Hand-over note: air gripper for a pneumatics maker

The customer makes pneumatic cylinders and fittings. It wants a small angular gripper, two fingers that swing, opened and closed by air. Its users build pick-and-place robots and would fit it to arms they already have.

**Numbers wanted**
- 6,000 a year.
- Each finger swings from 15° outward to 5° inward, because existing jaws are cut for that.
- 23.5 N per finger, 20 mm from its pivot, at 0.6 MPa. Payload 0.1 kg.
- Works from 0.1 to 0.6 MPa on filtered air; 150 cycles a minute.
- Closing speed adjustable on the gripper.
- At most 120 g and 25 mm thick. Body and fingers stay within 42 mm of width in every position; air fittings and the speed adjuster don't count.
- Dry factory halls, 5 to 60 °C.

**What it must fit**
- Below: a 17 mm spigot, 1.2 mm high, and two M4 screws 22 mm apart. Or behind: two M4 screws 24 mm apart.
- Jaws: two M3 screws per finger, 7 mm apart. One jaw bolts to its finger's outer face, the other to the front face.
- Two M5 fittings with hexagons up to 10 mm, fed by the user's 5/2 valve.
- Two of the customer's round magnetic switches, 4 mm across and 22 mm long, which must not stick out past the body's ends.

**Money and shop**
- Works cost below 40 euros.
- About 30,000 euros for tooling. Assembly is by hand at one bench.
- The smallest bore the shop can grind is 3 mm.

The designer's answer:

**One bore, two pistons**

The grip sets the drive. 23.5 N at 20 mm is 0.47 N m per finger, and it must be there at the worst angle. Seals, pins and rollers will take a share, so I want about 0.61 N m before friction.

I start with one piston pulling down on an inner arm of each finger. With a 16 mm bore and a 6 mm rod the working area is 173 mm², so 0.6 MPa gives 104 N, or 52 N a finger. With pivots 8.25 mm from the centre and the arm's slot 6.6 mm below the pivot, the lever with the fingers open is (8.25 − 6.6 sin 10°)/cos² 10° = 7.3 mm. That makes 0.38 N m, too little even without friction. To reach 0.61 N m the pivots would have to stand 12.6 mm out, and the open fingertips would then span 44 mm against the 42 allowed. A 20 mm bore would have the force, but it is wider than the 17 mm locating recess, so it would be a blind bore finished from the top only.

So I put a second piston in the same bore. Closing air enters between the two. Piston A goes down and pulls the arms; piston B goes up and pushes a heel on the outside of each finger, 4.5 mm from the pivot. With the fingers open the sum is 52 × (7.3 + 4.5) = 0.61 N m. Closed, the levers grow to 9.7 and 5.6 mm and give 0.79 N m. The two pushes are opposed, so they largely cancel at the pivot. The same pair in a 12 mm bore has 85 mm² and half the moment.

Piston A travels 2 × 8.25 × tan 10° = 2.9 mm for the 20° swing, and B follows by 1.8 mm. To open, air under A lifts the arms and the heels push B back. A urethane washer between the pistons ends the opening; another in the cap ends an empty closing.

**Fingers that cross inside a fork**

Both arms meet at the bore's axis, side by side in a steel rod end, each 2.2 mm thick with 0.4 mm between them. A 4 mm slot in each arm runs on a hard roller, whose 2.6 mm bore has 0.13 mm of play on its pin and can stay unground. At each heel a 5.2 mm roller runs on the end of a wing that piston B carries. These turn on 3 mm axles, because 3 mm is the smallest bore the shop can grind in the heel. That leaves 0.8 mm of steel under the axle: the heel's eyes must stay inside the roller's rim to clear the wing. The load bears upward, into the thick side.

The fingers are stainless 420, investment cast, then machined, hardened and ground. A forked hub with an arm and a heel would take many set-ups from bar, and 12,000 fingers a year should pay for the wax dies. The 40 euro aim decides this. The two fingers differ in the direction of their jaw threads. Their arms also lie on opposite sides of the middle, the left one in front, while both fingers have the wider shaft bore and the square shoulder at the back.

The wing plate is C45, blanked, bent and hardened. Its wing is 4 × 2 mm and overhangs piston B by about 6.2 mm: 52 × 6.2 / 2.67 = 121 MPa, or twice that if one finger takes everything.

**Hanging the fingers**

I could run the pivot shafts through the aluminium body. Then arms, rollers and shafts would have to be brought together inside a pocket, by hand. Instead a steel pivot bridge carries both pivots on two lugs. Fingers, rod end and pistons are built onto it in the open and lowered into the body as one unit.

The bridge stands on two legs in a 17 mm seat at the bore's mouth. Opening air pushes it up with 0.6 × 201 = 121 N. A 2 mm dowel through the front leg and two M2.5 screws in the rear leg share this, since the thrust lies between them. The dowel takes about 121 × 8.5 / 14.7 = 70 N. It crosses a gap of 3 mm on each side of the leg, so it bends: 35 N × 4.4 mm / 0.785 mm³ = 196 MPa. It also sets the bridge's height, 0.1 mm clear of the cone under the seat.

Each lever shaft is pressed into its lug. The finger turns on it, greased, on a 4 mm journal behind and a 3 mm one in front. At a 20° swing ball bearings would add cost and width for little. The shaft's head and a pressed-on disc leave 0.06 mm of side play.

**A body with grooves in it**

Aluminium follows from the mass: the body comes to about 48 g, and in steel it would be about 140 g, over the limit alone. The switches need two round slots with 3 mm mouths along the whole back. Milling them in every body costs time, while an extrusion die gives them for nothing, so the body is sawn from an extrusion of 6063, machined and hard anodised.

The thickness is 22 mm. The slots are boxed in between the bore and the M4 threads in the back. At 22 mm there is 1.4 mm of wall to the bore and 0.5 mm to the circlip groove near the base; at 20 mm the slots would break into that groove. The groove would also leave a thin skin at the two base threads, so I open it into them on purpose. All this lies outside the cap's seal. The body has further threads in its front and sides.

**Air**

The left port leads beneath piston A. The right one leads down a riser to a throttle low on the side, then up a second riser to an undercut in the bore. A ball, pressed in with sealant, closes each riser at the base. The inner ball lies 1 mm from the locating recess and 0.6 mm from the circlip groove, so it is only 0.03 mm tight. No moving seal crosses a drilling. The needle tapers 3° a side in a 1 mm orifice and has a lock nut.

The moving O-rings are nitrile, squeezed only 10 to 11% (on the pistons, 1.35 mm of room for a 1.5 mm cord), to keep friction low at 0.1 MPa. A rubber-bonded magnet ring on piston A works the switches. There are no cables in the gripper; the switch leads leave by the slots.

**Putting it together**

Balls, cap and circlip go into the body. Piston B, on its wing plate, slides over A's rod. The fingers and rod end go onto the bridge, and a driver in the slot under piston A screws the rod onto the rod end. The unit is lowered in, then come dowel, set screw, bridge screws and throttle. For new seals the unit comes out the same way, once the dowel, a sliding fit in a blind hole, is drawn out with a magnet.

**Against the brief**

- Swing, 15° out to 5° in: met by the lever geometry.
- 23.5 N at 20 mm: to be tested. It needs 0.47 of 0.61 N m with the fingers open, so friction may take 23% and no more.
- Payload 0.1 kg: met at 0.6 MPa if the grip is. At a friction of 0.2, two fingers hold 2 × 0.2 × 23.5 = 9.4 N against a weight of 1 N. At 0.1 MPa at most 1.6 N is left for weight and the arm's acceleration, which the customer must give.
- Start at 0.1 MPa: to be tested.
- 150 cycles a minute: to be tested. Opening also exhausts through the throttle. I estimate that 150 a minute at full grip needs about 0.6 of a turn, and the needle is set at half a turn. That falls short, so the setting must be opened past 0.6 before the test.
- Adjustable closing speed: met, over nearly four turns of the needle.
- Mass: met, about 100 g of 120 by adding up the pieces.
- Thickness: met, 22 mm of 25.
- Width: met, 36.6 mm of 42 over the heels when closed. They swing 1.5 mm past each side face, so a side bracket must keep clear.
- Spigot, mounting screws and jaw screws: met, with a 17 mm recess 1.5 mm deep, M4 at 22 and 24 mm and M3 at 7 mm.
- Fittings: not shown. If a 10 mm hexagon on the right port points a corner at the throttle's hexagon, 9.8 mm away, only 0.05 mm is left between them, which tolerances can use up. The throttle's head must shrink or move.
- Switches: with the fingers closed, the magnet's middle is 10.6 mm above the base. A switch stays inside only if it senses within 10.6 mm of its end, which the customer must confirm; whether the magnet trips them is to be tested.
- 5 to 60 °C: to be tested, with nitrile seals.
- Works cost, tooling and bench time for 6,000 a year: not costed; quotes and a timed assembly are needed before release. The extruded body, cast fingers and plain journals are meant to keep the works cost down.

Three weak spots remain. The grip is lost with the air, and in a power cut the user's valve must hold its position or be piped to grip. If the supply fails or a hose bursts, a moving arm can fling the part at someone, so instructions must demand a guard round the arm. They aren't in the model yet, and the customer must say whether a guard is enough or a grip spring is needed. The 0.8 mm under the heel's axle is stressed by the press fit, by my estimate to about 710 MPa. And if one finger takes the whole load, its arm sees an estimated 400 MPa against 200 when they share. Both need a test: whether the heel cracks under its press fit, and whether one arm bears the whole load at 0.6 MPa, stroke after stroke. The model still lacks any result from these two tests.

design.py (build123d, millimetres) builds the pieces and their assembly, and ends with product, the parts list, where each made piece names the folder of its shop programs. Its other words: bodies: what moves as one, the first standing still; joins: how the copies of a body hold; joints: a tree, each at 0 in the pose drawn; after: joints that move first; holds_by: the pair that keeps a setting, or hand, or load; flexible: thin and springy; stops: copies that meet at the end of a range; loops: pins that close a linkage; followers: pushed along until they touch; order: each copy with the way it comes from, and how far; show: about six seconds of the product at work; stands: false if it is held, hung or bolted down; mounted: what a wall, door or bench holds; comes_out: pulls right out; along: threaded on before the wire is fixed; part_of: the larger machine; yearly: how many are made in a year; spec: the ratings, loads, sizes and flows of such a product; drives: what moves each axis; tools: tool points with their payload; tolerances: datums, sizes and fits that matter, by piece.

FILE: design.py
"""Angular air gripper, 16 mm bore, double acting, with two pistons. It stands with its fingers open.

Air under piston A lifts its rod, and the centre pin opens both fingers by their inner arms.
Air between the pistons closes them: A pulls the arms down while B's wings push the heels up.
"""
from math import acos, atan2, cos, hypot, radians, sin, tan

from build123d import *


running_play, press_tight, lead_in, edge_break = 0.03, 0.015, 0.3, 0.2

# Body: an extrusion, cut to length
body_w, body_h = 33.6, 44.6
body_t = 22  # thick enough for walls round the base recess and the switch slots
body_corner, body_edge = 0.5, 0.4
side_x, face_y = body_w / 2, body_t / 2
groove_x, groove_w, groove_deep, groove_r = 12.95, 2.1, 2.6, 0.4
side_step = 0.25
# Two full-length C-slots in the back take a 4 mm round switch each, for open and for closed, with its lead toward the fingers
switch_x, switch_d, switch_deep, switch_mouth = 7.4, 4.2, 2.2, 3
rail_l, rail_h = 25, 1.3
rail_z = body_h + rail_h
pocket_l, pocket_front, pocket_back, pocket_z = 28.4, 7.5, 6.1, 37.4
pocket_r = 2.2  # the end mill's corners
notch_wide, notch_narrow = 6.5, 3.5
notches = ((-1, -notch_wide, notch_narrow), (1, -notch_narrow, pocket_back))  # each end wall's side, and its notch from y to y
wing_slot_w, window_z, window_deep = 4.5, 26, 2.4
wing_slot_z = 27.3
arm_room_x, arm_room_w, arm_room_z = 8.2, 6, 34.8  # the arms' roots dip beneath the pocket's floor
base_notch_y, base_notch_l, base_notch_w, base_notch_deep = -2.7, 3, 3.2, 0.9

# Body: the cylinder. It is relieved at the slots and undercut at the closing feed, so that no seal meets an edge
bore_d, relief_d, bore_lead_angle = 16, 16.5, 30
undercut_z, undercut_w = 19.5, 1.3
recess_d, recess_z = 17.02, 3.85  # locating recess 17 H9, 1.5 deep to the circlip
clip_z, clip_groove_d, clip_groove_w = 1.5, 17.8, 1.1  # groove for a DIN 472 ring of 17
scallop_d, scallop_x = 12, 3.5  # the groove opens into both base threads, outside the cap's seal, so that no skin is left there

# Body: the bore's mouth pilots both legs of the pivot bridge. A dowel in double shear holds the front leg, two screws the rear one
seat_d, seat_z, seat_play = 17, 32.5, 0.02
seat_gap, dowel_float = 0.1, 0.1  # the dowel lifts the bridge off the seat's cone and sets its height; the leg's slot leaves it free to front and back
dowel_d, dowel_l, dowel_y, dowel_z, dowel_end, dowel_deep = 2, 20, -6.2, 35.3, -8.5, 26  # ISO 2338 h8 in H7, 1.5 d above the leg's foot
set_screw_d, set_screw_l, set_screw_deep = 2.5, 5, 6  # it shuts the dowel in, beneath the side face
bridge_screw_z = (42, 35.4)
bridge_screw_d, bridge_screw_l, bridge_screw_head, bridge_screw_hole = 2.5, 5, 5.6, 2.7

# Body: blind mounting threads as (diameter, thread depth, drilled depth, countersink)
front_thread, front_x, front_z = (3, 4.5, 5.5, 3.7), 9, (11, 31.8)
left_thread, left_z = (2.5, 3.5, 4.3, 3), 31.4
left_y = -6.6  # set back until it clears the front groove
base_thread, base_x = (4, 8, 9.2, 4.5), 11
back_thread, back_x, back_z = base_thread, 12, 23
right_thread, right_y, right_z = (4, 6.5, 7.6, 4.5), 5, 28  # a flat bracket lies between the closing port and the heel

# Body: air ways. Both ports take M5 x 0.8 fittings with studs up to 4 long and hexagons up to 10.
port_d, port_deep, port_drill, port_y = 5, 4.4, 5.6, 4.8
port_seat_d, port_seat_deep, port_mouth_d = 8.2, 0.2, 5.8
open_port_z = 13.3
feed_d, feed_z = 1.5, 12  # it enters the bore beneath the path of piston A's seal
# Closing air goes down the outer riser to the throttle, and up the inner one to a crescent that is cut from the bore's undercut
close_port_z, riser_d, outer_riser, inner_riser = 15.8, 2, (12.2, 6.8), (9.5, 5)
crescent_d, crescent_at = 8, (5.9, 2)
plug_d, plug_tight, plug_z = 2.5, 0.03, 1.6  # each ball stops on the step of its reamed seat; a tighter one would swell the locating recess
plug_seat_deep = plug_z + (plug_d ** 2 - riser_d ** 2) ** 0.5 / 2
throttle_y, throttle_z, throttle_d, throttle_pitch, throttle_deep = 5.5, 6, 6, 0.5, 4.85  # low on the right side
gland_d, gland_deep, chamber_deep, orifice_d = 6.3, 1.3, 5.6, 1
chamber_d = throttle_d - throttle_pitch

# Finger motion: 30 degrees between the fingers when open, -10 when closed
pivot_x, pivot_z = 8.25, 44.3
open_angle, closed_angle = 15, -5
swing = open_angle - closed_angle
mid_lean = (open_angle + closed_angle) / 2

# Finger, about its pivot. Hub and heel are upright with the fingers open, the arm is level at mid-stroke.
finger_l, finger_w, finger_in, finger_out, finger_edge = 22.2, 9, 1.2, 4, 0.3
jaw_d, jaw_sink, jaw_first, jaw_pitch = 3, 3.3, 4.8, 7  # M3 x 0.5 for the user's jaws
hub_w, hub_in, hub_out, hub_top, hub_crown = 9.8, 4.4, 5.3, 3.1, 3.7
hub_corner, root_r, root_in, root_top = 0.6, 0.8, 1.4, 3.5
ear_top, ear_t = 2.2, 1.2
hub_bottom, hub_nose = 5.2, 0.6
heel_out, heel_top, heel_bottom, heel_half, heel_front = 8.5, 0.2, 6.3, 3.15, 0.7
fork_w, fork_r, fork_rise, fork_fillet, fork_reach = 3.7, 2.8, 25, 0.5, 25
roller_x, roller_drop, roller_d, roller_w, roller_room = 4.5, 4, 5.2, 3.2, 0.3
axle_d, axle_l, roller_edge = 3, 6, 0.1
arm_l, arm_drop, arm_prong, arm_gap, arm_t = 10.4, 6.6, 2.1, 0.2, 2.2
arm_slot_w, arm_slot_end, arm_knee, arm_root, arm_tip_r = 4, 6.9, 4.6, 1, 0.5
arm_relief = 0.05  # the slot's round end lies deeper than its ground flanks, so that the wheel runs out and leaves no step
arm_relief_x = arm_slot_end - (arm_relief * (arm_slot_w + arm_relief)) ** 0.5

# Pivots: they lie level with the body's top, so two lugs of the block between the hubs carry them
disc_d, disc_t, disc_flange_d, disc_flange_t, disc_eye, disc_edge = 4.8, 2.2, 6.2, 0.8, 1.3, 0.15
# Block and lugs are a piece of their own, the pivot bridge, since no finger could be hooked under a block that is one with the body
block_w, block_l, block_edge, block_flute = 5.6, 9, 0.3, 0.7
dimple_d, dimple_y, dimple_deep = 2.6, 2, 0.15
lug_r, lug_t = 2.5, 3.2
block_under, tongue_z, front_leg_y, rear_leg_y, rear_leg_w, bridge_fillet = 1, 42.2, 4.2, 5.6, 10, 0.5
# Each lever shaft is pressed into its lug up to its shoulder; its head and its pressed-on disc hold the finger sideways
shaft_d, journal_d, shaft_head_d, shaft_head_t, spot_d, spot_deep = 3, 4, 5, 0.8, 5.2, 0.2
shaft_tight, disc_socket, disc_socket_d = 0.02, 1.4, 2.94
hub_room = hub_w + 2 * running_play
shaft_l, journal_l = hub_room + disc_socket, (hub_room - lug_t) / 2 + spot_deep


def swung(x, z, angle):
    """A point of the right finger, turned toward the closed side."""
    a = radians(angle)
    return x * cos(a) - z * sin(a), x * sin(a) + z * cos(a)


# Strokes that the levers give
stroke_a = 2 * pivot_x * tan(radians(swing / 2))
stroke_b = swung(roller_x, -roller_drop, swing)[1] + roller_drop
centre_z = pivot_z - arm_drop / cos(radians(swing / 2)) + stroke_a / 2
roller_at = swung(roller_x, -roller_drop, swing / 2)

# Pistons, at their heights with the fingers open
piston_d, rod_d, land, guide_land = 15.9, 6, 1, 1.2
seal_groove_d, seal_groove_w = 13.3, 2  # the moving seals are squeezed only a tenth, so that the fingers start at 0.1 MPa
rod_groove_d, rod_groove_w, rod_groove_z = 8.05, 1.6, 2.6
rod_play = 0.08  # 0.03 once rod and guide are hard anodised
rod_lead, rod_lead_l, rod_thread = 0.3, 0.8, (3, 7, 8.5, 3.3)
skirt_d, drive_slot_l, drive_slot_w, drive_slot_deep = 14.6, 12.5, 1.5, 1.2
magnet_id, magnet_od, magnet_h, magnet_gap, magnet_groove_w = 10, 14.4, 2.9, 0.6, 3
bumper_id, bumper_od, bumper_t = 5.4, 11, 1
piston_a_top, piston_b_h, spigot_d, spigot_tight, spigot_bore, spigot_deep = 19.2, 7.5, 10.2, 0.03, 8.6, 3.3
seal_a_z = piston_a_top - land - seal_groove_w
magnet_z = seal_a_z - guide_land - magnet_groove_w
piston_b_z = piston_a_top + bumper_t

# Rod end: a steel fork that is screwed into the rod once piston B is on
rod_end_d, rod_fork_w, rod_fork_deep, rod_end_base, rod_tip = 8, 5.4, 5.6, 1.9, 2.4
stud_d, stud_l, stud_relief_d, stud_relief_l = rod_thread[0], 6, 2.3, 1.3
pin_height = rod_end_base + rod_fork_deep
rod_top = centre_z - pin_height

# Wing plate, centre pin and its rollers
wing_t, wing_w, wing_ring_d, wing_r, wing_in = 2, 4, 15.4, 3, 12.3
wing_z = piston_b_z + piston_b_h
wing_h = pivot_z - roller_drop - roller_d / 2 - wing_z
pin_d, pin_head_d, pin_head_t, pin_tail = 2.5, 3.1, 0.15, 0.7
pin_sink = 3.6  # the pin's countersunk head lies within the rod end, clear of the bridge's front leg
pin_cone, pin_y = (pin_head_d - pin_d + running_play) / 2, (pin_sink - pin_head_d - rod_end_d) / 2
pin_grip = rod_end_d / 2 - pin_y + 0.05
pin_groove_d, pin_groove_w = 1.9, 0.55  # for a DIN 6799 ring of 1.9
pin_l = pin_grip + pin_groove_w + pin_tail
centre_roller_w, centre_roller_bore = 2.6, 2.6

# Cap, with the bumper that stops piston A when the fingers close on nothing
clip_t, cap_h, cap_lead = 1, 5.1, 0.5
cap_flange_d, cap_flange_t, cap_d, cap_groove_d, cap_groove_z = 16.9, 1.3, 15.9, 13.6, 2
cap_hollow_d, cap_hollow_deep, nest_d, nest_deep = 10, 3, 10.8, 0.5
cap_z = clip_z + clip_t
nest_z = cap_z + cap_h - nest_deep
piston_a_z = nest_z + bumper_t + stroke_a

# Throttle: the needle's slim taper opens 0.06 mm2 a turn and leaves the orifice in its fourth turn; as set, the fingers close in 0.05 s
housing_af, housing_bar, housing_head, housing_deep, housing_neck_d, housing_bore, housing_lead = 7, 8, 2.5, 4.4, 4.7, 3.5, 0.35
needle_d, needle_pitch, needle_turns, needle_set = 2.5, 0.35, 5, 0.5
needle_taper, needle_seat = 3, 1.3
collar_d, collar_l, collar_groove_d, collar_groove_w = 3.45, 2.3, 2.2, 1.1
needle_relief_d, needle_relief_l, needle_thread_l, needle_slot_w, needle_slot_deep = 2, 1.3, 5.7, 0.5, 0.8
collar_z = needle_seat + chamber_deep - needle_turns * needle_pitch - collar_l
needle_tip_d, needle_root_d = (orifice_d + 2 * (z - needle_seat) * tan(radians(needle_taper)) for z in (0, collar_z))
needle_l = collar_z + collar_l + needle_relief_l + needle_thread_l
needle_x = side_x - chamber_deep - needle_seat + needle_set * needle_pitch

LOW = (Align.CENTER, Align.CENTER, Align.MIN)
HIGH = (Align.CENTER, Align.CENTER, Align.MAX)
FRONT = Plane(origin=(0, -face_y, 0), x_dir=(1, 0, 0), z_dir=(0, -1, 0))
BACK = Plane(origin=(0, face_y, 0), x_dir=(-1, 0, 0), z_dir=(0, 1, 0))
LEFT = Plane(origin=(-side_x, 0, 0), x_dir=(0, -1, 0), z_dir=(-1, 0, 0))
RIGHT = Plane(origin=(side_x, 0, 0), x_dir=(0, 1, 0), z_dir=(1, 0, 0))
BASE = Plane(origin=(0, 0, 0), x_dir=(1, 0, 0), z_dir=(0, 0, -1))
HUB = Plane.XZ.rotated((0, -swing / 2, 0))
SHANK = Plane.XZ.rotated((0, mid_lean, 0))
PITCH = {2: 0.4, 2.5: 0.45, 3: 0.5, 4: 0.7, 5: 0.8}


def turned(points):
    """A solid of revolution about Z from (radius, height) corners."""
    with BuildPart() as part:
        with BuildSketch(Plane.XZ):
            with BuildLine():
                Polyline(*points, close=True)
            make_face()
        revolve(axis=Axis.Z)
    return part.part


def corner(sketch, point):
    return sketch.vertices().sort_by_distance(point)[0]


def rims(part, d, *heights):
    """The round edges of that diameter at those heights."""
    return [e for e in part.edges().filter_by(GeomType.CIRCLE) if abs(2 * e.radius - d) < 1e-3 and any(abs(e.arc_center.Z - z) < 1e-3 for z in heights)]


def ring_groove(z, width, root_d):
    """Cuts a groove round the outside of the piece that is being built."""
    with BuildSketch(Plane.XY.offset(z)) as room:
        Circle(bore_d)
        Circle(root_d / 2, mode=Mode.SUBTRACT)
    extrude(Plane.XY.offset(z) * room.sketch_local, amount=width, mode=Mode.SUBTRACT)


def tapped_hole(d, thread_deep, drill_deep, sink):
    """The room of a blind tapped hole under z = 0, with its countersink and the point of a 140 degree drill."""
    core = (d - PITCH[d]) / 2
    return turned([(0, 0), (sink / 2, 0), (d / 2, (d - sink) / 2), (d / 2, -thread_deep), (core, -thread_deep),
                   (core, -drill_deep), (0, -drill_deep - core * tan(radians(20)))])


def port_hole(d, thread_deep, core_d, drill_deep, flat_d, flat_deep, sink, mouth_d):
    """The room of a flat-bottomed port under z = 0, with the seat for its seal. The seat's rim is chamfered to sink, the thread's to mouth_d."""
    points = [(0, 0), (sink / 2, 0), (flat_d / 2, (flat_d - sink) / 2), (flat_d / 2, -flat_deep), (mouth_d / 2, -flat_deep),
              (d / 2, (d - mouth_d) / 2 - flat_deep), (d / 2, -thread_deep), (core_d / 2, -thread_deep), (core_d / 2, -drill_deep), (0, -drill_deep)]
    return turned(list(dict.fromkeys(points)))


def body_section():
    """The outline that the extrusion die gives."""
    with BuildSketch() as section:
        Rectangle(body_w, body_t)
        with Locations((-side_x, -wing_slot_w / 2)):
            Rectangle(2 * side_step, body_t, align=(Align.CENTER, Align.MAX), mode=Mode.SUBTRACT)
        rows = section.vertices().group_by(Axis.Y)
        chamfer(rows[0] + rows[-1], body_corner)
        with Locations((-groove_x, -face_y), (groove_x, -face_y)):
            RectangleRounded(groove_w, 2 * groove_deep, groove_r, mode=Mode.SUBTRACT)
        with Locations((-switch_x, face_y - switch_deep), (switch_x, face_y - switch_deep)):
            Circle(switch_d / 2, mode=Mode.SUBTRACT)
            Rectangle(switch_mouth, 2 * switch_deep, align=(Align.CENTER, Align.MIN), mode=Mode.SUBTRACT)
        chamfer([corner(section, (side * groove_x + way * groove_w / 2, -face_y)) for side in (-1, 1) for way in (-1, 1)], edge_break)
    return section.sketch


def body_envelope():
    """The body's two ends: chamfered, with the raised rail along the back."""
    with BuildPart() as envelope:
        Box(body_w, body_t, body_h, align=LOW)
        levels = envelope.edges().group_by(Axis.Z)
        chamfer(levels[0] + levels[-1].sort_by(Axis.Y)[:-1], body_edge)
        with Locations((0, pocket_back, body_h)):
            Box(rail_l, face_y - pocket_back, rail_h, align=(Align.CENTER, Align.MIN, Align.MIN))
        chamfer(envelope.edges().group_by(Axis.Z)[-1], body_edge)
    return envelope.part


def cylinder_room():
    """From the base up: locating recess, circlip groove, the cap's step, the bore with its undercut, its relief, and the bridge's seat."""
    r, recess, groove, relief, seat = bore_d / 2, recess_d / 2, clip_groove_d / 2, relief_d / 2, seat_d / 2
    cone = (relief - r) / tan(radians(bore_lead_angle))
    low, high = undercut_z - undercut_w / 2, undercut_z + undercut_w / 2
    return turned([(0, 0), (recess + edge_break, 0), (recess, edge_break), (recess, clip_z), (groove, clip_z), (groove, clip_z + clip_groove_w),
                   (recess, clip_z + clip_groove_w), (recess, recess_z), (relief, recess_z), (r, recess_z + cone),
                   (r, low - cone), (relief, low), (relief, high), (r, high + cone),
                   (r, wing_slot_z - cone), (relief, wing_slot_z), (relief, seat_z - seat + relief), (seat, seat_z), (seat, rail_z), (0, rail_z)])


def hub_pocket():
    """The pocket for the hubs, with a lead-in where it opens to the front wall's top."""
    with BuildSketch() as outline:
        with Locations((0, (pocket_back - pocket_front) / 2)):
            RectangleRounded(pocket_l, pocket_front + pocket_back, pocket_r)
    with BuildPart() as pocket:
        extrude(Plane.XY.offset(body_h - lead_in) * outline.sketch, amount=lead_in, taper=-45)
        split(bisect_by=Plane.XZ)
        extrude(Plane.XY.offset(pocket_z) * outline.sketch, amount=rail_z)
    return pocket.part


def make_body():
    section, envelope, cylinder, pocket = body_section(), body_envelope(), cylinder_room(), hub_pocket()
    port = port_hole(port_d, port_deep, port_d - PITCH[port_d], port_drill, port_seat_d, port_seat_deep, port_seat_d, port_mouth_d)
    throttle = port_hole(throttle_d, throttle_deep, chamber_d, chamber_deep, gland_d, gland_deep, gland_d + 2 * lead_in, throttle_d)
    front, left, base, back, right = (tapped_hole(*sizes) for sizes in (front_thread, left_thread, base_thread, back_thread, right_thread))
    with BuildPart() as body:
        extrude(section, amount=rail_z)
        add(envelope, mode=Mode.INTERSECT)
        add([cylinder, pocket], mode=Mode.SUBTRACT)
        # A notch in each end wall for a heel
        with BuildSketch(Plane.XY.offset(pocket_z)):
            for side, low, high in notches:
                with Locations((side * side_x, (low + high) / 2)):
                    Rectangle(side_x, high - low)
        extrude(amount=rail_z, mode=Mode.SUBTRACT)
        # Slot for the wings, with its lead-in; it runs on down the left side as a window
        with BuildSketch(Plane.YZ):
            half = wing_slot_w / 2
            Polygon((0, wing_slot_z), (half, wing_slot_z), (half, pocket_z - lead_in), (half + lead_in, pocket_z), (0, pocket_z), align=None)
            mirror(about=Plane.YZ)
        extrude(amount=body_w, both=True, mode=Mode.SUBTRACT)
        with BuildSketch(Plane.XY.offset(window_z)):
            with Locations((-side_x, 0)):
                SlotCenterToCenter(2 * window_deep, wing_slot_w)
        extrude(amount=wing_slot_z - window_z, mode=Mode.SUBTRACT)
        # Room for the arms
        with BuildSketch(Plane.XY.offset(arm_room_z)):
            SlotCenterToCenter(2 * arm_room_x, arm_room_w)
        extrude(amount=pocket_z - arm_room_z, mode=Mode.SUBTRACT)
        # Holes for the bridge's screws, and for its dowel with the set screw behind it
        with Locations(*[BACK * Pos(0, z) for z in bridge_screw_z]):
            CounterSinkHole(bridge_screw_hole / 2, bridge_screw_head / 2, face_y - rear_leg_y, 90)
        with Locations(RIGHT * Pos(dowel_y, dowel_z)):
            Hole(dowel_d / 2, dowel_deep)
            CounterSinkHole(set_screw_d / 2, set_screw_d / 2 + edge_break, set_screw_deep, 90)
        # The circlip groove's two scallops, and the notch in the base
        with Locations((-scallop_x, 0, clip_z), (scallop_x, 0, clip_z)):
            Cylinder(scallop_d / 2, clip_groove_w, align=LOW, mode=Mode.SUBTRACT)
        with BuildSketch():
            with Locations((-side_x, base_notch_y)):
                SlotOverall(2 * base_notch_l, base_notch_w)
        extrude(amount=base_notch_deep, mode=Mode.SUBTRACT)
        # Mounting threads
        with Locations(*[FRONT * Pos(x, z) for x in (-front_x, front_x) for z in front_z]):
            add(front, mode=Mode.SUBTRACT)
        with Locations(LEFT * Pos(-left_y, left_z, -side_step)):
            add(left, mode=Mode.SUBTRACT)
        with Locations(*[BASE * Pos(x, 0) for x in (-base_x, base_x)]):
            add(base, mode=Mode.SUBTRACT)
        with Locations(*[BACK * Pos(x, back_z) for x in (-back_x, back_x)]):
            add(back, mode=Mode.SUBTRACT)
        with Locations(*[RIGHT * Pos(y, right_z) for y in (-right_y, right_y)]):
            add(right, mode=Mode.SUBTRACT)
        # Both ports, and the opening port's feed to the room under piston A
        with Locations(LEFT * Pos(-port_y, open_port_z), RIGHT * Pos(port_y, close_port_z)):
            add(port, mode=Mode.SUBTRACT)
        with Locations(LEFT * Pos(-port_y, feed_z)):
            Hole(feed_d / 2, side_x)
        # Risers, throttle chamber, orifice, and the crescent to the room between the pistons
        for (x, y), top in ((outer_riser, close_port_z), (inner_riser, undercut_z + undercut_w / 2)):
            with Locations(BASE * Pos(x, -y)):
                Hole(riser_d / 2, top)
                CounterSinkHole((plug_d - plug_tight) / 2, plug_d / 2 + edge_break, plug_seat_deep, 90)
        with Locations(RIGHT * Pos(throttle_y, throttle_z)):
            add(throttle, mode=Mode.SUBTRACT)
            Hole(orifice_d / 2, side_x - inner_riser[0])
        with Locations((*crescent_at, undercut_z)):
            Cylinder(crescent_d / 2, undercut_w, mode=Mode.SUBTRACT)
    return body.part


def tangent_from(point, r, side, centre=(0, 0)):
    """Where a line from the point touches a circle; side 1 is anticlockwise from the point."""
    x, y = point[0] - centre[0], point[1] - centre[1]
    a = atan2(y, x) + side * acos(r / hypot(x, y))
    return centre[0] + r * cos(a), centre[1] + r * sin(a)


def on_shank(across, height):
    """Where a face of the shank reaches that height beside the upright hub."""
    return across / cos(radians(open_angle)) + height * tan(radians(open_angle)), height


def fork_rooms():
    """The two rooms between a finger's prongs at mid-stroke: one open inward for the lug, one open downward for the side roller."""
    x, z = roller_at
    r = roller_d / 2 + roller_room
    roof, lintel = swung(0, fork_r, -fork_rise), z + r - fork_fillet
    with BuildSketch(Plane.XZ) as for_lug:
        Polygon((-fork_reach, -fork_r), (x, -fork_r), (x, lintel), (0, lintel), roof,
                (-fork_reach, roof[1] + (roof[0] + fork_reach) * tan(radians(fork_rise))), align=None)
        Circle(fork_r)
    with BuildSketch(Plane.XZ) as for_roller:
        with Locations(roller_at):
            Circle(r)
            Rectangle(2 * r, fork_reach, align=(Align.CENTER, Align.MAX))
    rooms = []
    for outline in (for_lug, for_roller):
        with BuildPart() as room:
            extrude(outline.sketch, amount=fork_w / 2, both=True)
            fillet([e for side in room.faces().filter_by(Plane.XZ) for e in side.edges()], fork_fillet)
        rooms.append(room.part)
    return rooms


def arm_outline(slot_w):
    """The inner arm at mid-stroke, with its open slot for the centre roller. Both prongs thicken toward their roots."""
    top, bottom, slope = -fork_r, -arm_drop - arm_slot_w / 2 - arm_prong, tan(radians(swing / 2))
    knee = (-arm_knee, bottom - (arm_l - arm_knee) * slope)
    with BuildSketch() as arm:
        Polygon((-arm_l, top - (arm_l - arm_slot_end) * slope), (-arm_l, bottom), knee, (arm_root, -hub_bottom), (arm_root, top), (-arm_slot_end, top), align=None)
        fillet(corner(arm, knee), arm_slot_w / 2)
        with Locations((-arm_l, -arm_drop)):
            SlotCenterToCenter(2 * (arm_l - arm_slot_end), slot_w, mode=Mode.SUBTRACT)
        with Locations((-arm_relief_x, -arm_drop)):
            Circle(slot_w / 2 + arm_relief, mode=Mode.SUBTRACT)
        fillet(arm.vertices().group_by(Axis.X)[0], arm_tip_r)
    return arm.sketch


def finger_blank(back):
    """Shank, forked hub, heel and arm, without holes. back is 1 or -1: the side in y that faces the gripper's back."""
    inner, outer = on_shank(-finger_in, root_top), on_shank(finger_out, heel_top)
    shoulder, nose = (hub_out, heel_top), (hub_out, -hub_nose)
    waist = tangent_from(nose, hub_crown, -1)
    axle, eye_r, foot = (roller_x, -roller_drop), heel_bottom - roller_drop, (waist[0], -hub_bottom)
    fork, arm = fork_rooms(), arm_outline(arm_slot_w)
    with BuildPart() as shank:
        with BuildSketch(SHANK):
            with Locations((-finger_in, finger_l)):
                Rectangle(finger_in + finger_out, finger_l - finger_in, align=(Align.MIN, Align.MAX))
        extrude(amount=finger_w / 2, both=True)
        chamfer([e for e in shank.edges() if e.center().Z > hub_top], finger_edge)
    with BuildPart() as hub:
        with BuildSketch(HUB) as cheek:
            Polygon((-hub_in, -hub_bottom), foot, waist, nose, shoulder, tangent_from(shoulder, hub_crown, 1), (0, hub_top), (-hub_in, hub_top), align=None)
            Circle(hub_crown)
            fillet(cheek.vertices().group_by(Axis.X)[0], hub_corner)
        extrude(amount=hub_w / 2, both=True)
        # The rear cheek has a square shoulder
        with BuildSketch(HUB.offset(-back * hub_w / 2)) as ear:
            Rectangle(hub_out, ear_top, align=(Align.MIN, Align.MIN))
            fillet(corner(ear, (hub_out, ear_top)), hub_corner)
        extrude(amount=back * ear_t)
        sides = hub.faces().filter_by(Plane.XZ).sort_by(Axis.Y)
        chamfer(sides[0].edges() + sides[-1].edges(), edge_break)
    with BuildPart() as heel:
        with BuildSketch(HUB.offset(-heel_front)):
            with Locations((roller_x, heel_top)):
                Rectangle(heel_out - roller_x, heel_top + heel_bottom, align=(Align.MIN, Align.MAX))
        extrude(amount=heel_front + heel_half)
        chamfer(heel.faces().sort_by(Axis.X)[-1].edges(), edge_break)
    with BuildPart() as blank:
        add([hub.part, shank.part, heel.part])
        # Blends at the shank's root
        with BuildSketch(HUB) as root:
            Polygon((-root_in, 0), nose, shoulder, outer, on_shank(finger_out, 2 * hub_top), on_shank(-finger_in, 2 * hub_top), inner, (-root_in, root_top), align=None)
            fillet([corner(root, inner), corner(root, outer)], root_r)
        extrude(amount=finger_w / 2 - finger_edge, both=True)
        # Eyes for the side roller's axle
        with BuildSketch(HUB):
            Polygon((0, -hub_bottom), foot, axle, tangent_from(nose, eye_r, -1, axle), nose, (0, 0), align=None)
            with Locations(axle):
                Circle(eye_r)
        extrude(amount=heel_half, both=True)
        add(fork, mode=Mode.SUBTRACT)
        extrude(Plane.XZ.offset(-arm_gap) * arm, amount=arm_t, dir=(0, 1, 0))
    return blank.part


def jaw_holes(across):
    """The mouths of a finger's two jaw threads, each with its z out of the metal: across the shank, or from its front."""
    places = (finger_l - jaw_first, finger_l - jaw_first - jaw_pitch)
    if across:
        return [Plane(SHANK.from_local_coords((finger_out, along, 0)), z_dir=SHANK.x_dir) for along in places]
    return [Plane(SHANK.from_local_coords(((finger_out - finger_in) / 2, along, finger_w / 2)), z_dir=SHANK.z_dir) for along in places]


def drilled_finger(across, back):
    blank = finger_blank(back)
    with BuildPart() as finger:
        add(blank)
        for side, d in ((back, journal_d), (-back, shaft_d)):
            with Locations(Plane((0, side * hub_w / 2, 0), z_dir=(0, side, 0))):
                CounterSinkHole(d / 2, d / 2 + lead_in, hub_w / 2, 90)
        with Locations(Plane.XZ * Pos(roller_at)):
            Cylinder(axle_d / 2, hub_w, mode=Mode.SUBTRACT)
        with Locations(*jaw_holes(across)):
            CounterSinkHole(jaw_d / 2, jaw_sink / 2, finger_w, 90)
    return finger.part


def make_left_finger():
    return drilled_finger(across=True, back=-1)


def make_right_finger():
    return drilled_finger(across=False, back=1)


def bridge_blank(stock=0.0):
    """The pivot bridge without holes, about the middle between the pivots. Stock lies on the pilot, and on the face that the rod end passes."""
    top, foot = rail_z - pivot_z, seat_z + seat_gap - seat_play / 2 - lead_in - pivot_z
    with BuildPart() as bridge:
        # Front leg, with its tongue flush with the front wall, and rear leg, flush with the rail
        for w, y, low, high in ((block_w, stock - front_leg_y, foot, body_h - pivot_z), (rear_leg_w, rear_leg_y, foot, top),
                                (block_w, block_flute + block_edge - block_l / 2, tongue_z - pivot_z, body_h - pivot_z)):
            with Locations((0, y, low)):
                Box(w, seat_d, high - low, align=(Align.CENTER, Align.MIN if y > 0 else Align.MAX, Align.MIN))
        # Their outsides are the pilot; the chamfer at their feet lands on the seat's cone until the dowel is in
        Cylinder((seat_d - seat_play) / 2 + stock, body_h, mode=Mode.INTERSECT)
        if not stock:
            chamfer(rims(bridge, seat_d - seat_play, foot), lead_in)
        # Block between the hubs
        with BuildSketch(Plane.XY.offset(-block_under)):
            with Locations((0, -block_l / 2)):
                Rectangle(block_w, block_l / 2 + rear_leg_y, align=(Align.CENTER, Align.MIN))
                Circle(block_flute, mode=Mode.SUBTRACT)
        extrude(amount=block_under + top)
        chamfer(bridge.edges().group_by(Axis.Z)[-1].filter_by(Axis.X).group_by(Axis.Y)[0], block_edge)
        # Two lugs
        with BuildSketch(Plane.XZ) as lugs:
            with Locations((0, -block_under)):
                Rectangle(2 * pivot_x, block_under + top, align=(Align.CENTER, Align.MIN))
            with Locations((-pivot_x, 0), (pivot_x, 0)):
                Circle(lug_r)
            fillet([corner(lugs, (side * (pivot_x - lug_r), z)) for side in (-1, 1) for z in (-block_under, top)], 2 * bridge_fillet)
        extrude(amount=lug_t / 2, both=True)
        roots = [(x * block_w / 2, y * lug_t / 2, 0) for x in (-1, 1) for y in (-1, 1)]
        fillet([bridge.edges().filter_by(Axis.Z).sort_by_distance(point)[0] for point in roots], bridge_fillet)
        with Locations((0, dimple_y, top)):
            Hole(dimple_d / 2, dimple_deep)
    return bridge.part


def make_pivot_bridge():
    blank = bridge_blank()
    with BuildPart() as bridge:
        add(blank)
        for x in (-pivot_x, pivot_x):
            with Locations(Plane.ZX.offset(lug_t / 2) * Pos(0, x)):
                Hole(spot_d / 2, spot_deep)
            with Locations(Plane.ZX.offset(lug_t / 2 - spot_deep) * Pos(0, x)):
                CounterSinkHole(shaft_d / 2, shaft_d / 2 + edge_break, lug_t, 90)
        with Locations(*[BACK * Pos(0, z - pivot_z) for z in bridge_screw_z]):
            Hole(bridge_screw_d / 2, face_y - rear_leg_y)
        # Slot for the dowel, with its lead-in
        with BuildSketch(Plane.YZ):
            with Locations((dowel_y, dowel_z - pivot_z)):
                SlotCenterToCenter(2 * dowel_float, dowel_d + seat_play)
        extrude(amount=block_w, both=True, mode=Mode.SUBTRACT)
        side = bridge.faces().filter_by(Plane.YZ).sort_by_distance((block_w / 2, dowel_y, dowel_z - pivot_z))[0]
        chamfer(side.inner_wires()[0].edges(), edge_break)
    return bridge.part


def pin(d, length, edge, bore=0.0):
    """A pin or roller on z = 0, with both rims chamfered."""
    with BuildPart() as part:
        Cylinder(d / 2, length, align=LOW)
        chamfer(rims(part, d, 0, length), edge)
        if bore:
            Hole(bore / 2)
    return part.part


def make_lever_shaft():
    """Its head bears on z = 0. Then come the rear journal, the seat in the lug, and the front journal, whose end takes the disc."""
    with BuildPart() as shaft:
        Cylinder(shaft_head_d / 2, shaft_head_t, align=HIGH)
        for d, high in ((journal_d - running_play, journal_l), (shaft_d + shaft_tight, (hub_room + lug_t) / 2), (shaft_d - running_play, shaft_l)):
            Cylinder(d / 2, high, align=LOW)
        chamfer(rims(shaft, shaft_d - running_play, shaft_l), lead_in)
        chamfer(rims(shaft, shaft_head_d, -shaft_head_t), edge_break)
    return shaft.part


def make_roller_axle():
    """The side roller's hard inner race, ground oversize: the press fit alone keeps it in the heel."""
    return pin(axle_d + press_tight, axle_l, lead_in)


def make_side_roller():
    return pin(roller_d, roller_w, roller_edge, axle_d + press_tight + running_play)


def make_centre_roller():
    return pin(arm_slot_w - running_play, centre_roller_w, roller_edge, centre_roller_bore)


def make_pivot_disc():
    """A thrust collar for the hub, pressed onto the lever shaft's end until its socket bottoms."""
    with BuildPart() as disc:
        Cylinder(disc_flange_d / 2, disc_flange_t, align=LOW)
        Cylinder(disc_d / 2, disc_t, align=LOW)
        chamfer(rims(disc, disc_flange_d, disc_flange_t) + rims(disc, disc_d, disc_t), disc_edge)
        Hole(disc_eye / 2)
        with Locations(BASE):
            CounterSinkHole(disc_socket_d / 2, disc_socket_d / 2 + disc_edge, disc_socket, 90)
    return disc.part


def make_centre_pin():
    """The cone of its countersunk head begins at z = 0."""
    with BuildPart() as part:
        Cylinder(pin_head_d / 2, pin_head_t, align=HIGH)
        Cone(pin_head_d / 2, (pin_d - running_play) / 2, pin_cone, align=LOW)
        Cylinder((pin_d - running_play) / 2, pin_l, align=LOW)
        chamfer(rims(part, pin_d - running_play, pin_l), lead_in)
        ring_groove(pin_grip, pin_groove_w, pin_groove_d)
    return part.part


def make_piston_a():
    """Lower piston and plain rod in one, at its height in the body. Air passes the narrower skirt to reach its underside."""
    rod, socket = (rod_d - rod_play) / 2, tapped_hole(*rod_thread)
    stem = turned([(0, piston_a_top), (rod, piston_a_top), (rod, rod_top - rod_lead_l), (rod - rod_lead, rod_top), (0, rod_top)])
    with BuildPart() as piston:
        for d, low, high in ((skirt_d, piston_a_z, magnet_z), (piston_d, magnet_z, piston_a_top)):
            with Locations((0, 0, low)):
                Cylinder(d / 2, high - low, align=LOW)
        add(stem)
        chamfer(rims(piston, skirt_d, piston_a_z) + rims(piston, piston_d, piston_a_top), lead_in)
        ring_groove(magnet_z, magnet_groove_w, magnet_id)
        ring_groove(seal_a_z, seal_groove_w, seal_groove_d)
        ring_groove(piston_a_top, bumper_t, bumper_id)
        with Locations((0, 0, rod_top)):
            add(socket, mode=Mode.SUBTRACT)
        # A driver in this slot screws the piston onto the rod end; it reaches past the cap's bumper, and lets air in behind it
        with BuildSketch(Plane.XY.offset(piston_a_z)):
            SlotOverall(drive_slot_l, drive_slot_w)
        extrude(amount=drive_slot_deep, mode=Mode.SUBTRACT)
    return piston.part


def make_rod_end():
    """Its shoulder bears on z = 0."""
    top = pin_height + rod_tip
    with BuildPart() as end:
        Cylinder(rod_end_d / 2, top, align=LOW)
        Cylinder(stud_d / 2, stud_l, align=HIGH)
        chamfer(rims(end, rod_end_d, 0, top), edge_break)
        chamfer(rims(end, stud_d, -stud_l), lead_in)
        ring_groove(-stud_relief_l, stud_relief_l, stud_relief_d)
        with BuildSketch(Plane.YZ):
            half = rod_fork_w / 2
            Polygon((0, rod_end_base), (half, rod_end_base), (half, top - lead_in), (half + lead_in, top), (0, top), align=None)
            mirror(about=Plane.YZ)
        extrude(amount=rod_end_d, both=True, mode=Mode.SUBTRACT)
        with Locations(Plane.XZ.offset(rod_end_d / 2) * Pos(0, pin_height)):
            CounterSinkHole(pin_d / 2, pin_sink / 2, rod_end_d, 90)
    return end.part


def make_piston_b():
    """It slides on the rod. The wing plate is pressed onto its hollow spigot, into which the rod end dips."""
    top, spigot = piston_b_h + wing_t, spigot_d + spigot_tight
    with BuildPart() as piston:
        Cylinder(piston_d / 2, piston_b_h, align=LOW)
        Cylinder(spigot / 2, top, align=LOW)
        with Locations((0, 0, top)):
            CounterBoreHole(rod_d / 2, spigot_bore / 2, spigot_deep)
        chamfer(rims(piston, piston_d, 0, piston_b_h) + rims(piston, rod_d, 0) + rims(piston, spigot, top), lead_in)
        ring_groove(guide_land, seal_groove_w, seal_groove_d)
        with Locations((0, 0, rod_groove_z)):
            Cylinder(rod_groove_d / 2, rod_groove_w, align=LOW, mode=Mode.SUBTRACT)
    return piston.part


def wing_flat(length):
    """The wing plate seen from above, with its wings laid out to that length."""
    with BuildSketch() as flat:
        Circle(wing_ring_d / 2)
        Rectangle(length, wing_w)
        fillet([corner(flat, (x * wing_ring_d / 2, y * wing_w / 2)) for x in (-1, 1) for y in (-1, 1)], wing_t / 2)
    return flat.sketch


def make_wing_plate():
    """A ring with two wings bent up; the side rollers run on their ends."""
    ring = wing_flat(2 * (wing_in - wing_r))
    with BuildPart() as plate:
        with BuildSketch(Plane.XZ) as side:
            Rectangle(2 * (wing_in + wing_t), wing_h, align=(Align.CENTER, Align.MIN))
            fillet(side.vertices().group_by(Axis.Y)[0], wing_r + wing_t)
            with Locations((0, wing_t)):
                RectangleRounded(2 * wing_in, 2 * wing_h, wing_r, align=(Align.CENTER, Align.MIN), mode=Mode.SUBTRACT)
        extrude(amount=wing_w / 2, both=True)
        extrude(ring, amount=wing_t)
        Hole(spigot_d / 2)
    return plate.part


def make_cap():
    with BuildPart() as cap:
        Cylinder(cap_flange_d / 2, cap_flange_t, align=LOW)
        Cylinder(cap_d / 2, cap_h, align=LOW)
        chamfer(rims(cap, cap_flange_d, 0), edge_break)
        chamfer(rims(cap, cap_d, cap_h), cap_lead)
        ring_groove(cap_groove_z, seal_groove_w, cap_groove_d)
        Cylinder(cap_hollow_d / 2, cap_hollow_deep, align=LOW, mode=Mode.SUBTRACT)
        with Locations((0, 0, cap_h)):
            Hole(nest_d / 2, nest_deep)
    return cap.part


def make_throttle_housing():
    """Its head bears on z = 0."""
    with BuildPart() as housing:
        Cylinder(housing_bar / 2, housing_head, align=LOW)
        Cylinder(throttle_d / 2, housing_deep, align=HIGH)
        Cylinder(housing_bore / 2, housing_deep, align=HIGH, mode=Mode.SUBTRACT)
        Hole(needle_d / 2)
        chamfer(rims(housing, throttle_d, -housing_deep), housing_lead)
        chamfer(rims(housing, housing_bore, -housing_deep) + rims(housing, housing_bar, housing_head), lead_in)
        ring_groove(-gland_deep, gland_deep, housing_neck_d)
        with BuildSketch():
            RegularPolygon(housing_af / 2, 6, major_radius=False)
        extrude(amount=housing_deep, both=True, mode=Mode.INTERSECT)
    return housing.part


def make_throttle_needle():
    """Its tip is at z = 0. The collar carries the O-ring, and keeps the needle from being screwed out."""
    with BuildPart() as needle:
        Cone(needle_tip_d / 2, needle_root_d / 2, collar_z, align=LOW)
        for d, low, high in ((collar_d, collar_z, collar_z + collar_l), (needle_d, collar_z + collar_l, needle_l)):
            with Locations((0, 0, low)):
                Cylinder(d / 2, high - low, align=LOW)
        chamfer(rims(needle, needle_d, needle_l), lead_in)
        ring_groove(collar_z + (collar_l - collar_groove_w) / 2, collar_groove_w, collar_groove_d)
        ring_groove(collar_z + collar_l, needle_relief_l, needle_relief_d)
        with Locations((0, 0, needle_l)):
            Box(2 * needle_d, needle_slot_w, 2 * needle_slot_deep, mode=Mode.SUBTRACT)
    return needle.part


# Bought parts, to their catalogue sizes


def make_o_ring(bore, cord):
    with BuildPart() as ring:
        Torus((bore + cord) / 2, cord / 2)
    return ring.part


def make_bumper():
    return pin(bumper_od, bumper_t, roller_edge, bumper_id)


def make_magnet_ring():
    with BuildPart() as ring:
        Cylinder(magnet_od / 2, magnet_h, align=LOW)
        Hole(magnet_id / 2)
        Box(magnet_gap, magnet_od, 3 * magnet_h, align=(Align.CENTER, Align.MIN, Align.CENTER), mode=Mode.SUBTRACT)
    return ring.part


def make_circlip():
    """DIN 472, 17 x 1, as it sits in its groove."""
    inner_r, inner_shift, lug, lug_r, eye_r, gap = 7.3, 0.45, (3, 6.4), 1.7, 0.85, (3, 12)
    with BuildPart() as clip:
        with BuildSketch():
            Circle(clip_groove_d / 2)
            with Locations((0, inner_shift)):
                Circle(inner_r, mode=Mode.SUBTRACT)
            with Locations(lug, (-lug[0], lug[1])):
                Circle(lug_r)
                Circle(eye_r, mode=Mode.SUBTRACT)
            Polygon((0, 0), gap, (-gap[0], gap[1]), align=None, mode=Mode.SUBTRACT)
        extrude(amount=clip_t)
    return clip.part


def make_e_ring():
    """DIN 6799, 1.9."""
    outside, mouth, thickness = 4.5, 1.6, 0.5
    with BuildPart() as ring:
        with BuildSketch():
            Circle(outside / 2)
            Circle(pin_groove_d / 2, mode=Mode.SUBTRACT)
            Rectangle(outside, mouth, align=(Align.MIN, Align.CENTER), mode=Mode.SUBTRACT)
        extrude(amount=thickness)
    return ring.part


def make_ball_plug():
    with BuildPart() as ball:
        Sphere(plug_d / 2)
    return ball.part


def socket_screw(d, length, key, deep, head=0.0):
    """A set screw, or with a head a countersunk screw, under z = 0."""
    with BuildPart() as screw:
        Cylinder(d / 2, length, align=HIGH)
        chamfer(rims(screw, d, -length), 0.25)
        if head:
            Cone(d / 2, head / 2, (head - d) / 2, align=HIGH)
        with BuildSketch():
            RegularPolygon(key / 2, 6, major_radius=False)
        extrude(amount=-deep, mode=Mode.SUBTRACT)
    return screw.part


def make_set_screw():
    return socket_screw(set_screw_d, set_screw_l, key=1.3, deep=1.95)


def make_dowel():
    return pin(dowel_d, dowel_l, edge_break)


def make_bridge_screw():
    return socket_screw(bridge_screw_d, bridge_screw_l, key=1.5, deep=1.1, head=bridge_screw_head)


def make_lock_nut():
    """To the sizes of ISO 4035, with the fine thread M2.5 x 0.35."""
    flats, corners, thickness = 5, 5.8, 1.25
    blank = pin(corners, thickness, lead_in, needle_d)
    with BuildPart() as nut:
        add(blank)
        with BuildSketch():
            RegularPolygon(flats / 2, 6, major_radius=False)
        extrude(amount=thickness, mode=Mode.INTERSECT)
    return nut.part

# Places. What belongs to the left finger is the right one's, turned half round the bore.
SIDES = (Rot(0, 0, 180), Rot(0, 0, 0))
FINGER = Location((pivot_x, 0, pivot_z), (0, swing / 2, 0))
TO_BACK, TO_FRONT, TO_RIGHT = Rot(-90, 0, 0), Rot(90, 0, 0), Rot(0, 90, 0) * Rot(0, 0, 90)
THROTTLE = Pos(side_x, throttle_y, throttle_z) * TO_RIGHT
NEEDLE = Pos(needle_x, throttle_y, throttle_z) * TO_RIGHT
roller_world = pivot_x + roller_x, pivot_z - roller_drop

if __name__ == "__main__":
    body, left_finger, right_finger, bridge = make_body(), make_left_finger(), make_right_finger(), make_pivot_bridge()
    shaft, disc, bridge_screw, bumper, plug = make_lever_shaft(), make_pivot_disc(), make_bridge_screw(), make_bumper(), make_ball_plug()
    side_roller, axle, centre_roller, piston_seal = make_side_roller(), make_roller_axle(), make_centre_roller(), make_o_ring(13, 1.5)
    assembly = Compound(children=[
        Location((0, 0, 0)) * body,  # Body-1
        SIDES[0] * FINGER * left_finger,  # Left finger-1
        SIDES[1] * FINGER * right_finger,  # Right finger-1
        Pos(0, 0, pivot_z) * bridge,  # Pivot bridge-1
        *[Pos(0, face_y, z) * TO_BACK * bridge_screw for z in bridge_screw_z],  # Bridge screw
        Pos(dowel_end, dowel_y, dowel_z) * TO_RIGHT * make_dowel(),  # Dowel-1
        Pos(dowel_end + dowel_l + set_screw_l, dowel_y, dowel_z) * TO_RIGHT * make_set_screw(),  # Set screw-1
        *[Pos(x, hub_room / 2, pivot_z) * TO_FRONT * shaft for x in (-pivot_x, pivot_x)],  # Lever shaft
        *[Pos(x, -hub_room / 2, pivot_z) * TO_FRONT * disc for x in (-pivot_x, pivot_x)],  # Pivot disc
        *[side * Pos(roller_world[0], -roller_w / 2, roller_world[1]) * TO_BACK * side_roller for side in SIDES],  # Side roller
        *[side * Pos(roller_world[0], -axle_l / 2, roller_world[1]) * TO_BACK * axle for side in SIDES],  # Roller axle
        Location((0, 0, 0)) * make_piston_a(),  # Piston A-1
        Pos(0, 0, magnet_z + (magnet_groove_w - magnet_h) / 2) * make_magnet_ring(),  # Magnet ring-1
        *[Pos(0, 0, z) * bumper for z in (piston_a_top, nest_z)],  # Bumper
        *[Pos(0, 0, z + seal_groove_w / 2) * piston_seal for z in (seal_a_z, piston_b_z + guide_land)],  # Piston seal
        Pos(0, 0, rod_top) * make_rod_end(),  # Rod end-1
        Pos(0, pin_y, centre_z) * TO_BACK * make_centre_pin(),  # Centre pin-1
        *[side * Pos(0, (rod_fork_w / 2 - centre_roller_w) / 2, centre_z) * TO_BACK * centre_roller for side in SIDES],  # Centre roller
        Pos(0, pin_y + pin_grip + 0.02, centre_z) * TO_BACK * Rot(0, 0, 90) * make_e_ring(),  # E ring-1
        Pos(0, 0, piston_b_z) * make_piston_b(),  # Piston B-1
        Pos(0, 0, piston_b_z + rod_groove_z + rod_groove_w / 2) * make_o_ring(5.8, 1.2),  # Rod seal-1
        Pos(0, 0, wing_z) * make_wing_plate(),  # Wing plate-1
        Pos(0, 0, cap_z) * make_cap(),  # Cap-1
        Pos(0, 0, cap_z + cap_groove_z + seal_groove_w / 2) * make_o_ring(13.2, 1.5),  # Cap seal-1
        Pos(0, 0, clip_z) * make_circlip(),  # Circlip-1
        *[Pos(x, y, plug_z) * plug for x, y in (outer_riser, inner_riser)],  # Ball plug
        THROTTLE * make_throttle_housing(),  # Throttle housing-1
        THROTTLE * Pos(0, 0, -gland_deep / 2) * make_o_ring(4.5, 1),  # Housing seal-1
        NEEDLE * make_throttle_needle(),  # Throttle needle-1
        NEEDLE * Pos(0, 0, collar_z + collar_l / 2) * make_o_ring(2.2, 0.8),  # Needle seal-1
        THROTTLE * Pos(0, 0, housing_head) * make_lock_nut(),  # Lock nut-1
    ])


def thread(male, d, start, end, pitch=None):
    return {"male": male, "d": d, "pitch": pitch or PITCH[d], "from": list(start), "to": list(end)}


def put(*copies, way, travel):
    return {"put": list(copies), "from": list(way), "travel": travel}


UP, DOWN, AHEAD, BEHIND, OUT, IN = (0, 0, 1), (0, 0, -1), (0, -1, 0), (0, 1, 0), (1, 0, 0), (-1, 0, 0)
slot_way = swung(1, 0, -swing / 2)
throttle_at = [side_x, throttle_y, throttle_z]
needle_range = [-360 * needle_set, 360 * (needle_turns - needle_set)]
nut_turns = (needle_x + needle_l - side_x - housing_head) / needle_pitch
grip_reach, grip_force = 20, 23.5  # rated newtons at 0.6 MPa
grip_point = [pivot_x + grip_reach * sin(radians(open_angle)), 0, pivot_z + grip_reach * cos(radians(open_angle))]
NBR = {"material": "rubber NBR", "finish": "black rubber"}

product = {
    "name": "Angular air gripper, 16 mm bore, double acting",
    "yearly": 6000,
    "pieces": {
        "Body": {"folder": "body", "material": "aluminium 6063-T6", "finish": "anodised aluminium",
                 "threads": [thread(False, throttle_d, (side_x - gland_deep, throttle_y, throttle_z), (side_x - throttle_deep, throttle_y, throttle_z), throttle_pitch)]},
        "Left finger": {"folder": "left_finger", "material": "stainless steel 420", "finish": "#58585a steel"},
        "Right finger": {"folder": "right_finger", "material": "stainless steel 420", "finish": "#58585a steel"},
        "Pivot bridge": {"folder": "pivot_bridge", "material": "alloy steel 42CrMo4", "finish": "#c4c6c8 steel"},
        "Lever shaft": {"folder": "lever_shaft", "material": "stainless steel 420", "finish": "stainless steel"},
        "Pivot disc": {"folder": "pivot_disc", "material": "stainless steel 303", "finish": "stainless steel"},
        "Side roller": {"folder": "side_roller", "material": "bearing steel 100Cr6", "finish": "steel"},
        "Roller axle": {"folder": "roller_axle", "material": "bearing steel 100Cr6", "finish": "steel"},
        "Centre roller": {"folder": "centre_roller", "material": "bearing steel 100Cr6", "finish": "steel"},
        "Centre pin": {"folder": "centre_pin", "material": "bearing steel 100Cr6", "finish": "steel"},
        "Piston A": {"folder": "piston_a", "material": "aluminium 6061-T6", "finish": "anodised aluminium",
                     "threads": [thread(False, stud_d, (0, 0, rod_top), (0, 0, rod_top - rod_thread[1]))]},
        "Rod end": {"folder": "rod_end", "material": "stainless steel 303", "finish": "stainless steel",
                    "threads": [thread(True, stud_d, (0, 0, -stud_relief_l), (0, 0, -stud_l))]},  # also held by thread locker
        "Piston B": {"folder": "piston_b", "material": "aluminium 6061-T6", "finish": "anodised aluminium"},
        "Wing plate": {"folder": "wing_plate", "material": "steel C45", "finish": "blackened steel"},
        "Cap": {"folder": "cap", "material": "aluminium 6061-T6", "finish": "anodised aluminium"},
        "Throttle housing": {"folder": "throttle_housing", "material": "brass C360", "finish": "nickel",
                             "threads": [thread(True, throttle_d, (0, 0, -gland_deep), (0, 0, -housing_deep), throttle_pitch),
                                         thread(False, needle_d, (0, 0, 0), (0, 0, housing_head), needle_pitch)]},
        "Throttle needle": {"folder": "throttle_needle", "material": "brass C360", "finish": "nickel",
                            "threads": [thread(True, needle_d, (0, 0, needle_l - needle_thread_l), (0, 0, needle_l), needle_pitch)]},
        "Bridge screw": {"bought": "ISO10642 M2.5x5"},  # also held by thread locker
        "Set screw": {"bought": "ISO4026 M2.5x5"},  # also held by thread locker
        "Dowel": {"bought": "ISO2338 2x20"},
        "Lock nut": {"bought": "ISO4035 M2.5x0.35"},
        "E ring": {"bought": "DIN6799 1.9"},
        "Ball plug": {"bought": "BALL 2.5"},
        "Circlip": {"bought": "internal circlip DIN 472 17 x 1", "material": "spring steel", "finish": "nickel", "flexible": True},
        "Piston seal": {"bought": "ORING 13x1.5", **NBR},
        "Rod seal": {"bought": "ORING 5.8x1.2", **NBR},
        "Cap seal": {"bought": "ORING 13.2x1.5", **NBR},
        "Housing seal": {"bought": "ORING 4.5x1", **NBR},
        "Needle seal": {"bought": "ORING 2.2x0.8", **NBR},
        "Bumper": {"bought": "urethane washer 5.4 x 11 x 1", "material": "TPU", "finish": "#d8b85a plastic"},
        "Magnet ring": {"bought": "split rubber magnet ring 14.4 x 10 x 2.9", "material": "rubber NBR", "finish": "dark brown rubber", "grams": 0.9},  # ferrite bonded in nitrile
    },
    "bodies": {
        "body": ["Body-1"],
        "left finger": ["Left finger-1", "Side roller-1", "Roller axle-1"],
        "right finger": ["Right finger-1", "Side roller-2", "Roller axle-2"],
        "piston A": ["Piston A-1", "Magnet ring-1", "Bumper-1", "Piston seal-1", "Rod end-1", "Centre pin-1", "Centre roller-1", "Centre roller-2", "E ring-1"],
        "piston B": ["Piston B-1", "Piston seal-2", "Rod seal-1", "Wing plate-1"],
        "needle": ["Throttle needle-1", "Needle seal-1"],
        "lock nut": ["Lock nut-1"],
    },
    "joins": [
        ["Roller axle-1", "Left finger-1", "press"],
        ["Roller axle-2", "Right finger-1", "press"],
        *[[f"Lever shaft-{n}", "Pivot bridge-1", "press"] for n in (1, 2)],
        *[[f"Pivot disc-{n}", f"Lever shaft-{n}", "press"] for n in (1, 2)],
        ["Piston B-1", "Wing plate-1", "press"],
        ["Bumper-2", "Cap-1", "press"],
        *[[f"Ball plug-{n}", "Body-1", "press"] for n in (1, 2)],  # pressed and also set in sealant
    ],
    "joints": [
        {"name": "piston A", "type": "slide", "on": "body", "moves": "piston A", "at": [0, 0, piston_a_top], "axis": DOWN, "range": [0, stroke_a]},
        {"name": "left finger", "type": "hinge", "on": "body", "moves": "left finger", "at": [-pivot_x, 0, pivot_z], "axis": BEHIND, "range": [0, swing]},
        {"name": "right finger", "type": "hinge", "on": "body", "moves": "right finger", "at": [pivot_x, 0, pivot_z], "axis": AHEAD, "range": [0, swing]},
        {"name": "piston B", "type": "slide", "on": "body", "moves": "piston B", "at": [0, 0, piston_b_z], "axis": UP, "range": [0, stroke_b], "holds_by": "load"},
        {"name": "throttle", "type": "screw", "on": "body", "moves": "needle", "at": throttle_at, "axis": OUT, "pitch": needle_pitch,
         "range": needle_range, "after": {"lock nut": 360 * needle_set}, "holds_by": ["Lock nut-1", "Throttle housing-1"]},
        {"name": "lock nut", "type": "screw", "on": "needle", "moves": "lock nut", "at": throttle_at, "axis": OUT, "pitch": needle_pitch, "range": [0, 360 * nut_turns], "comes_out": True},
    ],
    "loops": [
        {"between": ["left finger", "piston A"], "type": "slot", "at": [0, 0, centre_z], "axis": BEHIND, "along": [-slot_way[0], 0, slot_way[1]]},
        {"between": ["right finger", "piston A"], "type": "slot", "at": [0, 0, centre_z], "axis": BEHIND, "along": [slot_way[0], 0, slot_way[1]]},
    ],
    "followers": [{"joint": "piston B", "between": ["Wing plate-1", "Side roller-1", "Side roller-2"], "toward": 1}],
    "stops": [
        {"joint": "piston A", "at": 0, "between": ["Bumper-1", "Piston B-1"]},
        {"joint": "piston A", "at": stroke_a, "between": ["Piston A-1", "Bumper-2"]},
    ],
    # Supply: filtered air at 0.1 to 0.6 MPa from an outside 5/2 valve; left port opens, right port closes through the throttle.
    # At 0.5 MPa each piston closes with 86 N. Before friction that is 0.51 N m a finger when open and 0.66 when closed; the rating is 0.39.
    # The grip is lost with the air. The gripper has no electrics.
    "drives": [{"joint": "piston A", "by": ["Body-1", "Piston A-1"], "rated": 86, "peak": 103, "speed": 30}],
    "tools": [{"on": "Right finger-1", "at": grip_point, "payload_kg": 0.1}],
    "order": [
        {"put": ["Body-1"]},
        put("Ball plug-1", "Ball plug-2", way=DOWN, travel=5),
        {"group": "cap", "steps": [{"put": ["Cap-1"]}, put("Cap seal-1", way=UP, travel=6), put("Bumper-2", way=UP, travel=3)]},
        put("@cap", way=DOWN, travel=12),
        put("Circlip-1", way=DOWN, travel=5),
        {"group": "upper piston", "steps": [
            {"put": ["Wing plate-1"]}, put("Piston B-1", way=DOWN, travel=5), put("Rod seal-1", way=DOWN, travel=7), put("Piston seal-2", way=DOWN, travel=5)]},
        {"group": "pistons", "steps": [
            {"put": ["Piston A-1"]},
            put("Magnet ring-1", way=AHEAD, travel=16),
            put("Piston seal-1", way=UP, travel=18),
            put("Bumper-1", way=UP, travel=15),
            put("@upper piston", way=UP, travel=15)]},
        {"group": "rod end", "steps": [
            {"put": ["Rod end-1"]},
            put("Centre roller-1", way=UP, travel=6),
            put("Centre roller-2", way=UP, travel=6),
            put("Centre pin-1", way=AHEAD, travel=11),
            put("E ring-1", way=UP, travel=6)]},
        {"group": "left lever", "steps": [{"put": ["Left finger-1"]}, put("Side roller-1", way=DOWN, travel=8), put("Roller axle-1", way=AHEAD, travel=10)]},
        {"group": "right lever", "steps": [{"put": ["Right finger-1"]}, put("Side roller-2", way=DOWN, travel=8), put("Roller axle-2", way=BEHIND, travel=10)]},
        {"group": "mechanism", "steps": [
            {"put": ["Pivot bridge-1"]},
            put("@left lever", way=(-slot_way[0], 0, slot_way[1]), travel=15),
            put("Lever shaft-1", way=BEHIND, travel=15),
            put("Pivot disc-1", way=AHEAD, travel=5),
            {"put": ["@rod end"], "path": [[6.2 * slot_way[0], 0, -6.2 * slot_way[1]], [0, 0, -14]]},
            put("@right lever", way=(slot_way[0], 0, slot_way[1]), travel=15),
            put("Lever shaft-2", way=BEHIND, travel=15),
            put("Pivot disc-2", way=AHEAD, travel=5),
            put("@pistons", way=DOWN, travel=14)]},
        put("@mechanism", way=UP, travel=36),
        put("Dowel-1", way=OUT, travel=27),
        put("Set screw-1", way=OUT, travel=7),
        put("Bridge screw-1", "Bridge screw-2", way=BEHIND, travel=8),
        {"group": "throttle", "steps": [
            {"group": "needle", "steps": [{"put": ["Throttle needle-1"]}, put("Needle seal-1", way=IN, travel=9)]},
            {"put": ["Throttle housing-1"]},
            put("Housing seal-1", way=IN, travel=9),
            put("@needle", way=IN, travel=15),
            put("Lock nut-1", way=OUT, travel=5)]},
        put("@throttle", way=OUT, travel=12),
    ],
    "show": [
        {"move": {"piston A": stroke_a}, "seconds": 1.2},
        {"move": {"piston A": 0}, "seconds": 1.2},
        {"move": {"piston A": 0.75 * stroke_a}, "seconds": 1},
        {"move": {"piston A": 0}, "seconds": 1},
        {"move": {"piston A": stroke_a}, "seconds": 0.8},
        {"move": {"piston A": 0}, "seconds": 0.8},
    ],
    # The places of the dowel's hole and slot, which its float and the gap over the seat's cone take up
    "tolerances": {
        "Body": {"features": [{"at": [pivot_x, dowel_y, dowel_z + dowel_d / 2], "position": dowel_float}]},
        "Pivot bridge": {"features": [{"at": [0, dowel_y + dowel_float + (dowel_d + seat_play) / 2, dowel_z - pivot_z], "position": dowel_float}]},
    },
    "stands": False,
    "mounted": ["Body-1"],
    "part_of": "pick-and-place robot",
    "spec": {
        "grams": 91,
        "size": [None, 23.6, 62.5],
        "mates": [["Body-1", "M5"], ["Body-1", "M4"], ["Left finger-1", "M3"], ["Right finger-1", "M3"]],
        "work": [{"drive": "piston A", "by": "fluid", "out": "right finger", "travel": swing, "newtons": 390, "rated": 86}],
        "loads": [{"in": "Body-1", "bar": 6},
                  {"on": "Right finger-1", "newtons": grip_force, "way": OUT, "at": grip_point},
                  {"on": "Left finger-1", "newtons": grip_force, "way": IN, "at": [-grip_point[0], 0, grip_point[2]]}],
        "flows": [{"of": "air", "bar": 6, "in": [port_deep / 2 - side_x, port_y, open_port_z], "out": [0, 0, piston_a_z - stroke_a / 2], "bore": 1.2},
                  {"of": "air", "bar": 6, "in": [side_x - port_deep / 2, port_y, close_port_z], "out": [0, -(bumper_od + bore_d) / 4, piston_a_top + bumper_t / 2],
                   "open": {"throttle": needle_range[1]}, "shut": {"throttle": needle_range[0]}, "bore": 0.8}],
    },
}
